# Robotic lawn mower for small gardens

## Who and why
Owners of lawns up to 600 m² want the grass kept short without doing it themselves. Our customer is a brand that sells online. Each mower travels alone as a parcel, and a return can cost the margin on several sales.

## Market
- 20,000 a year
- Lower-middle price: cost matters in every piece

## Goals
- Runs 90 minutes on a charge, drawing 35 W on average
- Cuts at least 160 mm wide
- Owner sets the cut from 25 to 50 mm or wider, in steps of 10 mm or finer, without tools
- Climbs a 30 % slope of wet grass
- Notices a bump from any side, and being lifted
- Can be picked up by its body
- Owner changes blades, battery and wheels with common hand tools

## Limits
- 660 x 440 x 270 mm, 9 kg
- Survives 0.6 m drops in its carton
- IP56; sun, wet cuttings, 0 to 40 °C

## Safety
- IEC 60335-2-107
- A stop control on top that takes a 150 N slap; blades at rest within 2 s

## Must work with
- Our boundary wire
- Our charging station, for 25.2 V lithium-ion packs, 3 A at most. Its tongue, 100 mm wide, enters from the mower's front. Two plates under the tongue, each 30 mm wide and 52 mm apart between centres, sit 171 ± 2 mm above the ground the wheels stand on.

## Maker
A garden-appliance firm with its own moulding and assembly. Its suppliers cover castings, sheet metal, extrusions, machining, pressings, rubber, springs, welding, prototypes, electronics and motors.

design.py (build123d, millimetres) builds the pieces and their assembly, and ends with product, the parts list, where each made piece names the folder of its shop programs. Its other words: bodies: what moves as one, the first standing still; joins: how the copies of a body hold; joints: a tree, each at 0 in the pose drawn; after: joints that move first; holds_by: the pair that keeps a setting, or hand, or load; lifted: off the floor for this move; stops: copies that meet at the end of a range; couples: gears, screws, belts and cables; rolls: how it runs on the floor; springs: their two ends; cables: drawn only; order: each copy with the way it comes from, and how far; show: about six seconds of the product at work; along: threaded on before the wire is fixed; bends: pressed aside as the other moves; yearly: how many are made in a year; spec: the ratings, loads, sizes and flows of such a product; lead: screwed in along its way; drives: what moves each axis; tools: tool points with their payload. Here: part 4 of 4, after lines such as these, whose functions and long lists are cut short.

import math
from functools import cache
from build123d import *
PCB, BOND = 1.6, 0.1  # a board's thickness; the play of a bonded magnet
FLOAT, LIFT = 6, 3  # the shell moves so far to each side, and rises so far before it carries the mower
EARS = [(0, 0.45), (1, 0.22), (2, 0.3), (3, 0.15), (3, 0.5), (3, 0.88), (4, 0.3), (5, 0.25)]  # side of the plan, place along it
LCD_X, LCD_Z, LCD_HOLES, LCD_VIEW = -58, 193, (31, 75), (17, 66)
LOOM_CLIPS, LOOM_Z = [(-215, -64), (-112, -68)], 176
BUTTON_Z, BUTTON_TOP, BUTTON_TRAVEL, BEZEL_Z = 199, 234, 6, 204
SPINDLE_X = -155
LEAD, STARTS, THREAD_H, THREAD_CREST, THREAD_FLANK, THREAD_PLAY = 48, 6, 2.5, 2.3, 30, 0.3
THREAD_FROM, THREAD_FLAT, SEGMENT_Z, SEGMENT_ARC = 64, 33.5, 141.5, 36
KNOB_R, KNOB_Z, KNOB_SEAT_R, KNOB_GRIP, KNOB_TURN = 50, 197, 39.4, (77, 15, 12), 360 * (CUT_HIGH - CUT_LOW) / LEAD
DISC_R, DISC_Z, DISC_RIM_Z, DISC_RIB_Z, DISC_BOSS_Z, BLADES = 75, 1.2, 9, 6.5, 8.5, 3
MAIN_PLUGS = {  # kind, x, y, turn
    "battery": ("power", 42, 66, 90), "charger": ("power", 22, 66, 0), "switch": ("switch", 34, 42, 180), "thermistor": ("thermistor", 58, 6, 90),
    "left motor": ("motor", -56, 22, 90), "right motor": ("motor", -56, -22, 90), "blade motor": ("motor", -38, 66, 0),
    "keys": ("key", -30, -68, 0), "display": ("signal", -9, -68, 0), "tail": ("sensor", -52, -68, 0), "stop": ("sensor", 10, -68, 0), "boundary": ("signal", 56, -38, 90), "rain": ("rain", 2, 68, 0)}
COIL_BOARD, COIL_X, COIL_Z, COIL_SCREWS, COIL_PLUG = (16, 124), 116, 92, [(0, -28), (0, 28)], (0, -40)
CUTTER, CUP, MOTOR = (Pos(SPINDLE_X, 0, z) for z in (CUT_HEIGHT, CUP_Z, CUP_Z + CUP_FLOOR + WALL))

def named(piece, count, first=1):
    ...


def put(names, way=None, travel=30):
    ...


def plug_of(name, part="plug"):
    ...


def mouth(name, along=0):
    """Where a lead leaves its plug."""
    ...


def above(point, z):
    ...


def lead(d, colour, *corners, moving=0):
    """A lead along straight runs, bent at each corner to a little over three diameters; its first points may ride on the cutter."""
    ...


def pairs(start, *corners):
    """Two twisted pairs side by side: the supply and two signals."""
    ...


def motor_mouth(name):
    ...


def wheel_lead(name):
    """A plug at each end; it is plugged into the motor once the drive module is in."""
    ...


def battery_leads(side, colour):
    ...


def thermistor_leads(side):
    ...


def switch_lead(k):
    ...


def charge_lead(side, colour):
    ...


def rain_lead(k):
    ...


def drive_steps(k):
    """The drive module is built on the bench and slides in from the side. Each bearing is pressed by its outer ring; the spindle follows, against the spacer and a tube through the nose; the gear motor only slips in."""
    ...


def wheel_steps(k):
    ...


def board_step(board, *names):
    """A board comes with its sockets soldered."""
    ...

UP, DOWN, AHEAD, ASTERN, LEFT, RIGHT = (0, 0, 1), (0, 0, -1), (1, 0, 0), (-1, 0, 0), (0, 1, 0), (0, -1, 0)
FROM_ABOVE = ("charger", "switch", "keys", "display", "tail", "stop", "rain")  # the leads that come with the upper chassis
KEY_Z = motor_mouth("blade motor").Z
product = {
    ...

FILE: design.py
    "drives": [
        *[{"joint": f"{side} wheel", "by": [f"Gearbox-{n}", f"Gearbox shaft-{n}"], "rated": 4, "peak": 8, "speed": 47 * 6, "brake": False} for n, side in ((1, "right"), (2, "left"))],
        {"joint": "spindle", "by": ["Blade motor-1", "Blade rotor-1"], "rated": 0.2, "peak": 0.4, "speed": 2900 * 6, "brake": False},
    ],
    "tools": [{"on": "Blade disc-1", "at": CUTTER.position, "payload_kg": 0}],
    # Rails: pack, 25.2 V (29.4 full), 1.4 A mean and 10 A peak, through XT30, 1 mm2 leads, fuse F1 (10 A) and the main switch to everything else; 5 V 0.4 A from the step-down converter for display,
    #   buzzer and the motors' Hall sensors; 3.3 V 0.15 A from the regulator for processor, tilt sensor, Hall boards and boundary board.
    # Charge: the contacts feed the pack through fuse F2, a transistor and a diode, 3 A at most; the processor reads current, voltage and the pack's thermistor, and charges from 0 to 45 C only.
    # Each wheel motor and the blade motor: a three-phase bridge (DRV8316, 8 A) on the main board, which limits the current to 2.7 A and 5 A, and one eight-core lead for the phases and Hall sensors.
    #   The bridges brake them on a ramp of 0.5 s, which keeps the tail down on a slope and the blade's current within its limit.
    # Stop button: two Hall switches, stop lead. Each holds its line low while the button is up, so any open core is a stop. A latch on the main board then opens the blade's bridge, shorts the blade motor
    #   with three transistors and has the wheels ramped down. After 0.7 s it takes the supply from the blade's bridge and holds the wheels' windings shorted, so that the mower can at most creep on a slope; only the start key resets it.
    # Collision and lift: a three-axis Hall sensor under each of the shell's two magnets, stop and tail leads, I2C; and a linear Hall sensor over the caster's stem, tail lead, an analogue input.
    # Boundary coils: amplifiers on their board, twisted pairs to two analogue inputs. Rain electrodes: two wires, through a filter to an analogue input. Keys: key lead. Display: its own 5 V I2C lead.
    # All leads are made and tested beforehand. Those of the upper chassis are plugged into the main board while it stands on its edge beside the hull; their 150 mm of slack folds
    #   into the console, inside the seal, and is not drawn
    "cables": [
        *battery_leads(-1, "red"), *battery_leads(1, "black"), charge_lead(-1, "red"), charge_lead(1, "black"), wheel_lead("right motor"), wheel_lead("left motor"), rain_lead(0), rain_lead(1),
        *thermistor_leads(-1), *thermistor_leads(1), switch_lead(0), switch_lead(1),
        lead(4.5, "black", motor_mouth("blade motor"), (SPINDLE_X, 66, KEY_Z), (SPINDLE_X + 40, 66, KEY_Z - 10), (SPINDLE_X + 70, 66, KEY_Z - 10), (SPINDLE_X + 70, 66, 162), above(mouth("blade motor"), 162), mouth("blade motor"), moving=3),
        lead(4, "grey", mouth("key board"), above(mouth("key board"), 172), (mouth("key board").X, -48, 172), above(mouth("keys"), 172), mouth("keys")),
        lead(3, "grey", (LCD_X, -24, LCD_Z - PCB - 6), (LCD_X, -24, 176), above(mouth("display"), 176), mouth("display")),
        lead(3.6, "grey", mouth("stop board"), above(mouth("stop board"), 165), above(mouth("stop"), 165), mouth("stop")),
        lead(3.6, "grey", mouth("tail board"), above(mouth("tail board"), 125), (-300, -32, 125), (-275, -36, LOOM_Z), *[(x + dx, y, LOOM_Z) for x, y in LOOM_CLIPS for dx in (-20, 20)], above(mouth("tail"), LOOM_Z), mouth("tail")),
        *pairs(mouth("boundary board"), above(mouth("boundary board"), 120), (80, COIL_PLUG[1], 120), above(mouth("boundary"), 161), mouth("boundary")),
    ],
    "order": [
        put("Lower chassis-1"), put(["Caster bush-1", "Battery socket-1", "Vent-1"], UP, 60), put(named("Socket screw", 2), UP, 60), put(["Caster foot bush-1", "Cup wiper-1", "Battery pad-1"], DOWN, 35),
        put("Wiper retainer-1", DOWN, 10), put(named("Retainer screw", 3), DOWN, 15),
        put("Tail skirt-1", DOWN), put(named("Skirt screw", 4), DOWN, 60),
        {"group": "caster", "steps": [put("Caster fork-1"), put("Caster stem-1", UP, 20), put("Stem magnet-1", UP, 5), put("Caster spring-1", UP, 45), put("Caster wheel-1", DOWN, 45), put("Caster axle-1", RIGHT, 45), put("Axle clip-1", ASTERN, 12)]},
        put("@caster", DOWN, 75), {"put": ["Stem clip-1"], "path": [[-12, 0, 0], [0, 0, 15]]}, put("Tower cap-1", UP),
        *drive_steps(0), *drive_steps(1),
        {"group": "cutter", "steps": [
            put("Motor cup-1"), put("Motor O-ring-1", UP, 110), put(["Blade motor-1", "Blade rotor-1"], UP, 130), put(named("Motor screw", 4), DOWN, 25), put("Motor plug-6", LEFT),
            put("Blade hub-1", DOWN, 25), put("End washer-1", DOWN, 5), put("End screw-1", DOWN, 15), put("Set screw-1", AHEAD, 20),
            put("Height sleeve-1", UP, 36) | {"lead": LEAD, "at": [SPINDLE_X, 0, SEGMENT_Z]}]},
        put("@cutter", UP, 105),
        board_step("Boundary board-1", "boundary board"), put("@boundary board-1", UP, 55), put(named("Boundary board screw", 2), UP, 60),
        board_step("Main board-1", *MAIN_PLUGS), put("@main board-1", UP, 20), put(named("Main board screw", 4), UP, 25), put([plug_of(n) for n in (*MAIN_PLUGS, "boundary board") if n not in FROM_ABOVE], UP, 50),
        board_step("Key board-1", "key board"), board_step("Stop board-1", "stop board"), board_step("Tail board-1", "tail board"),
        {"group": "nose", "steps": [put("Charging nose-1"), put(named("Charge contact", 2), DOWN), put(named("Ring terminal", 2), DOWN, 15), put(named("Contact screw", 4), DOWN, 25)]},
        {"group": "button", "steps": [put("Stop button-1"), put(named("Button magnet", 2), DOWN, 20)]},
        {"group": "upper chassis", "steps": [
            put("Upper chassis-1"), put("Gland washer-1", DOWN, 15), put("Gland-1", DOWN, 20), put(["Main switch-1", "Switch rocker-1"], UP), put(named("Flag terminal", 2), DOWN, 40),
            put(["Gland nut-1", *named("Catch magnet", 2), "Key membrane-1", *named("Stud washer", 4), *named("Sealing washer", 2, 11), *named("Stop spring", 2)], UP, 40),
            put(named("Ball stud", 4) + named("Rain electrode", 2), UP, 15), put(named("Ring terminal", 2, 3), DOWN, 60), put(named("Stud nut", 4) + named("Electrode nut", 2), DOWN, 60),
            put("@button", UP, 60), put("Button bezel-1", UP, 45), put("@nose", UP, 5), put(named("Sealing washer", 2, 9) + named("Nose washer", 4), DOWN, 70), put(named("Bezel screw", 2) + named("Nose screw", 4), DOWN, 70),
            put(["Display-1", "Detent spring-1", "Main seal-1"], DOWN, 70), put("@key board-1", DOWN, 70), put("@stop board-1", DOWN, 60), put("@tail board-1", DOWN, 20),
            put(named("Display screw", 4) + named("Key board screw", 3) + named("Hall board screw", 4) + named("Detent screw", 2), DOWN, 75),
            put([plug_of(n) for n in ("key board", "stop board", "tail board")], DOWN, 60), put("Hinge bracket-1", UP, 20), put(named("Hinge screw", 2), UP, 30)]},
        put([plug_of(n) for n in FROM_ABOVE], UP, 50), put("@upper chassis", UP, 80), put(["Tail washer-1", "Sleeve V-ring-1"], UP, 20), put(named("Chassis screw", 2 * len(EARS) + 1), UP, 20),
        {"group": "knob", "steps": [put("Height knob-1"), put("Knob O-ring-1", DOWN, 8)]}, put("@knob", UP, 15),
        {"group": "lid", "steps": [put("Lid tab-1"), put(named("Catch magnet", 2, 3), DOWN, 5), put("Lid-1", UP, 30), put(named("Tab screw", 2), DOWN, 25)]},
        put("@lid", UP, 40), put("Hinge pin-1", LEFT, 60),
        put(["Battery-1", "Battery plug-1"], DOWN), {"group": "hatch", "steps": [put("Battery hatch-1"), put("Hatch gasket-1", UP, 8)]}, put("@hatch", DOWN, 10), put(named("Hatch screw", 4), DOWN, 20),
        put(["Left guard-1", "Right guard-1", "Front comb-1"], DOWN, 60), put(named("Guard screw", 6) + named("Comb screw", 4), DOWN, 60),
        {"group": "disc", "steps": [put("Blade disc-1"), put(named("Disc insert", BLADES), UP, 10), put(named("Blade", BLADES), DOWN, 5), put(named("Blade screw", BLADES), DOWN, 12)]},
        put("@disc", DOWN, 20), put(named("Disc screw", 3), DOWN, 15),
        *wheel_steps(0), *wheel_steps(1),
        {"group": "shell", "steps": [put("Shell-1"), put([*named("Keeper insert", 4), *named("Shell magnet", 2), *named("Shell mount", 4)], DOWN, 140), put(named("Mount sleeve", 8), DOWN, 150), put(named("Mount screw", 8), DOWN, 150)]}, put("@shell", UP, 180),
        {"put": named("Keeper washer", 2), "path": [[0, 0, -15], [-130, 0, 0]]}, put(named("Keeper washer", 2, 3), DOWN, 60), put(named("Keeper screw", 4), DOWN, 60),
    ],
    "show": [
        {"move": {"lid": 100}, "seconds": 0.8}, {"move": {"knob": KNOB_TURN / 4}, "seconds": 0.7}, {"move": {"lid": 0}, "seconds": 0.7},
        {"move": {"roll": 750, "spindle": 2880}, "seconds": 1.5, "steady": True}, {"move": {"bump": -FLOAT, "spindle": 3240}, "seconds": 0.2, "steady": True},
        {"move": {"bump": 0, "roll": 500, "spindle": 4320, "caster.turn": 180}, "seconds": 0.8, "steady": True}, {"move": {"roll": 900, "spindle": 5760, "caster.turn": 360}, "seconds": 0.8, "steady": True},
        {"move": {"stop": BUTTON_TRAVEL, "spindle": 6120}, "seconds": 0.3}, {"move": {"stop": 0}, "seconds": 0.3},
    ],
    "spec": {"size": [595, 395, 240], "grams": 8000, "volts": 25.2, "watts": 35, "ip": 56, "run_hours": 1.5,
             "loads": [{"joint": "right wheel", "newton_metres": 8}, {"joint": "stop", "newtons": 150}]},
}
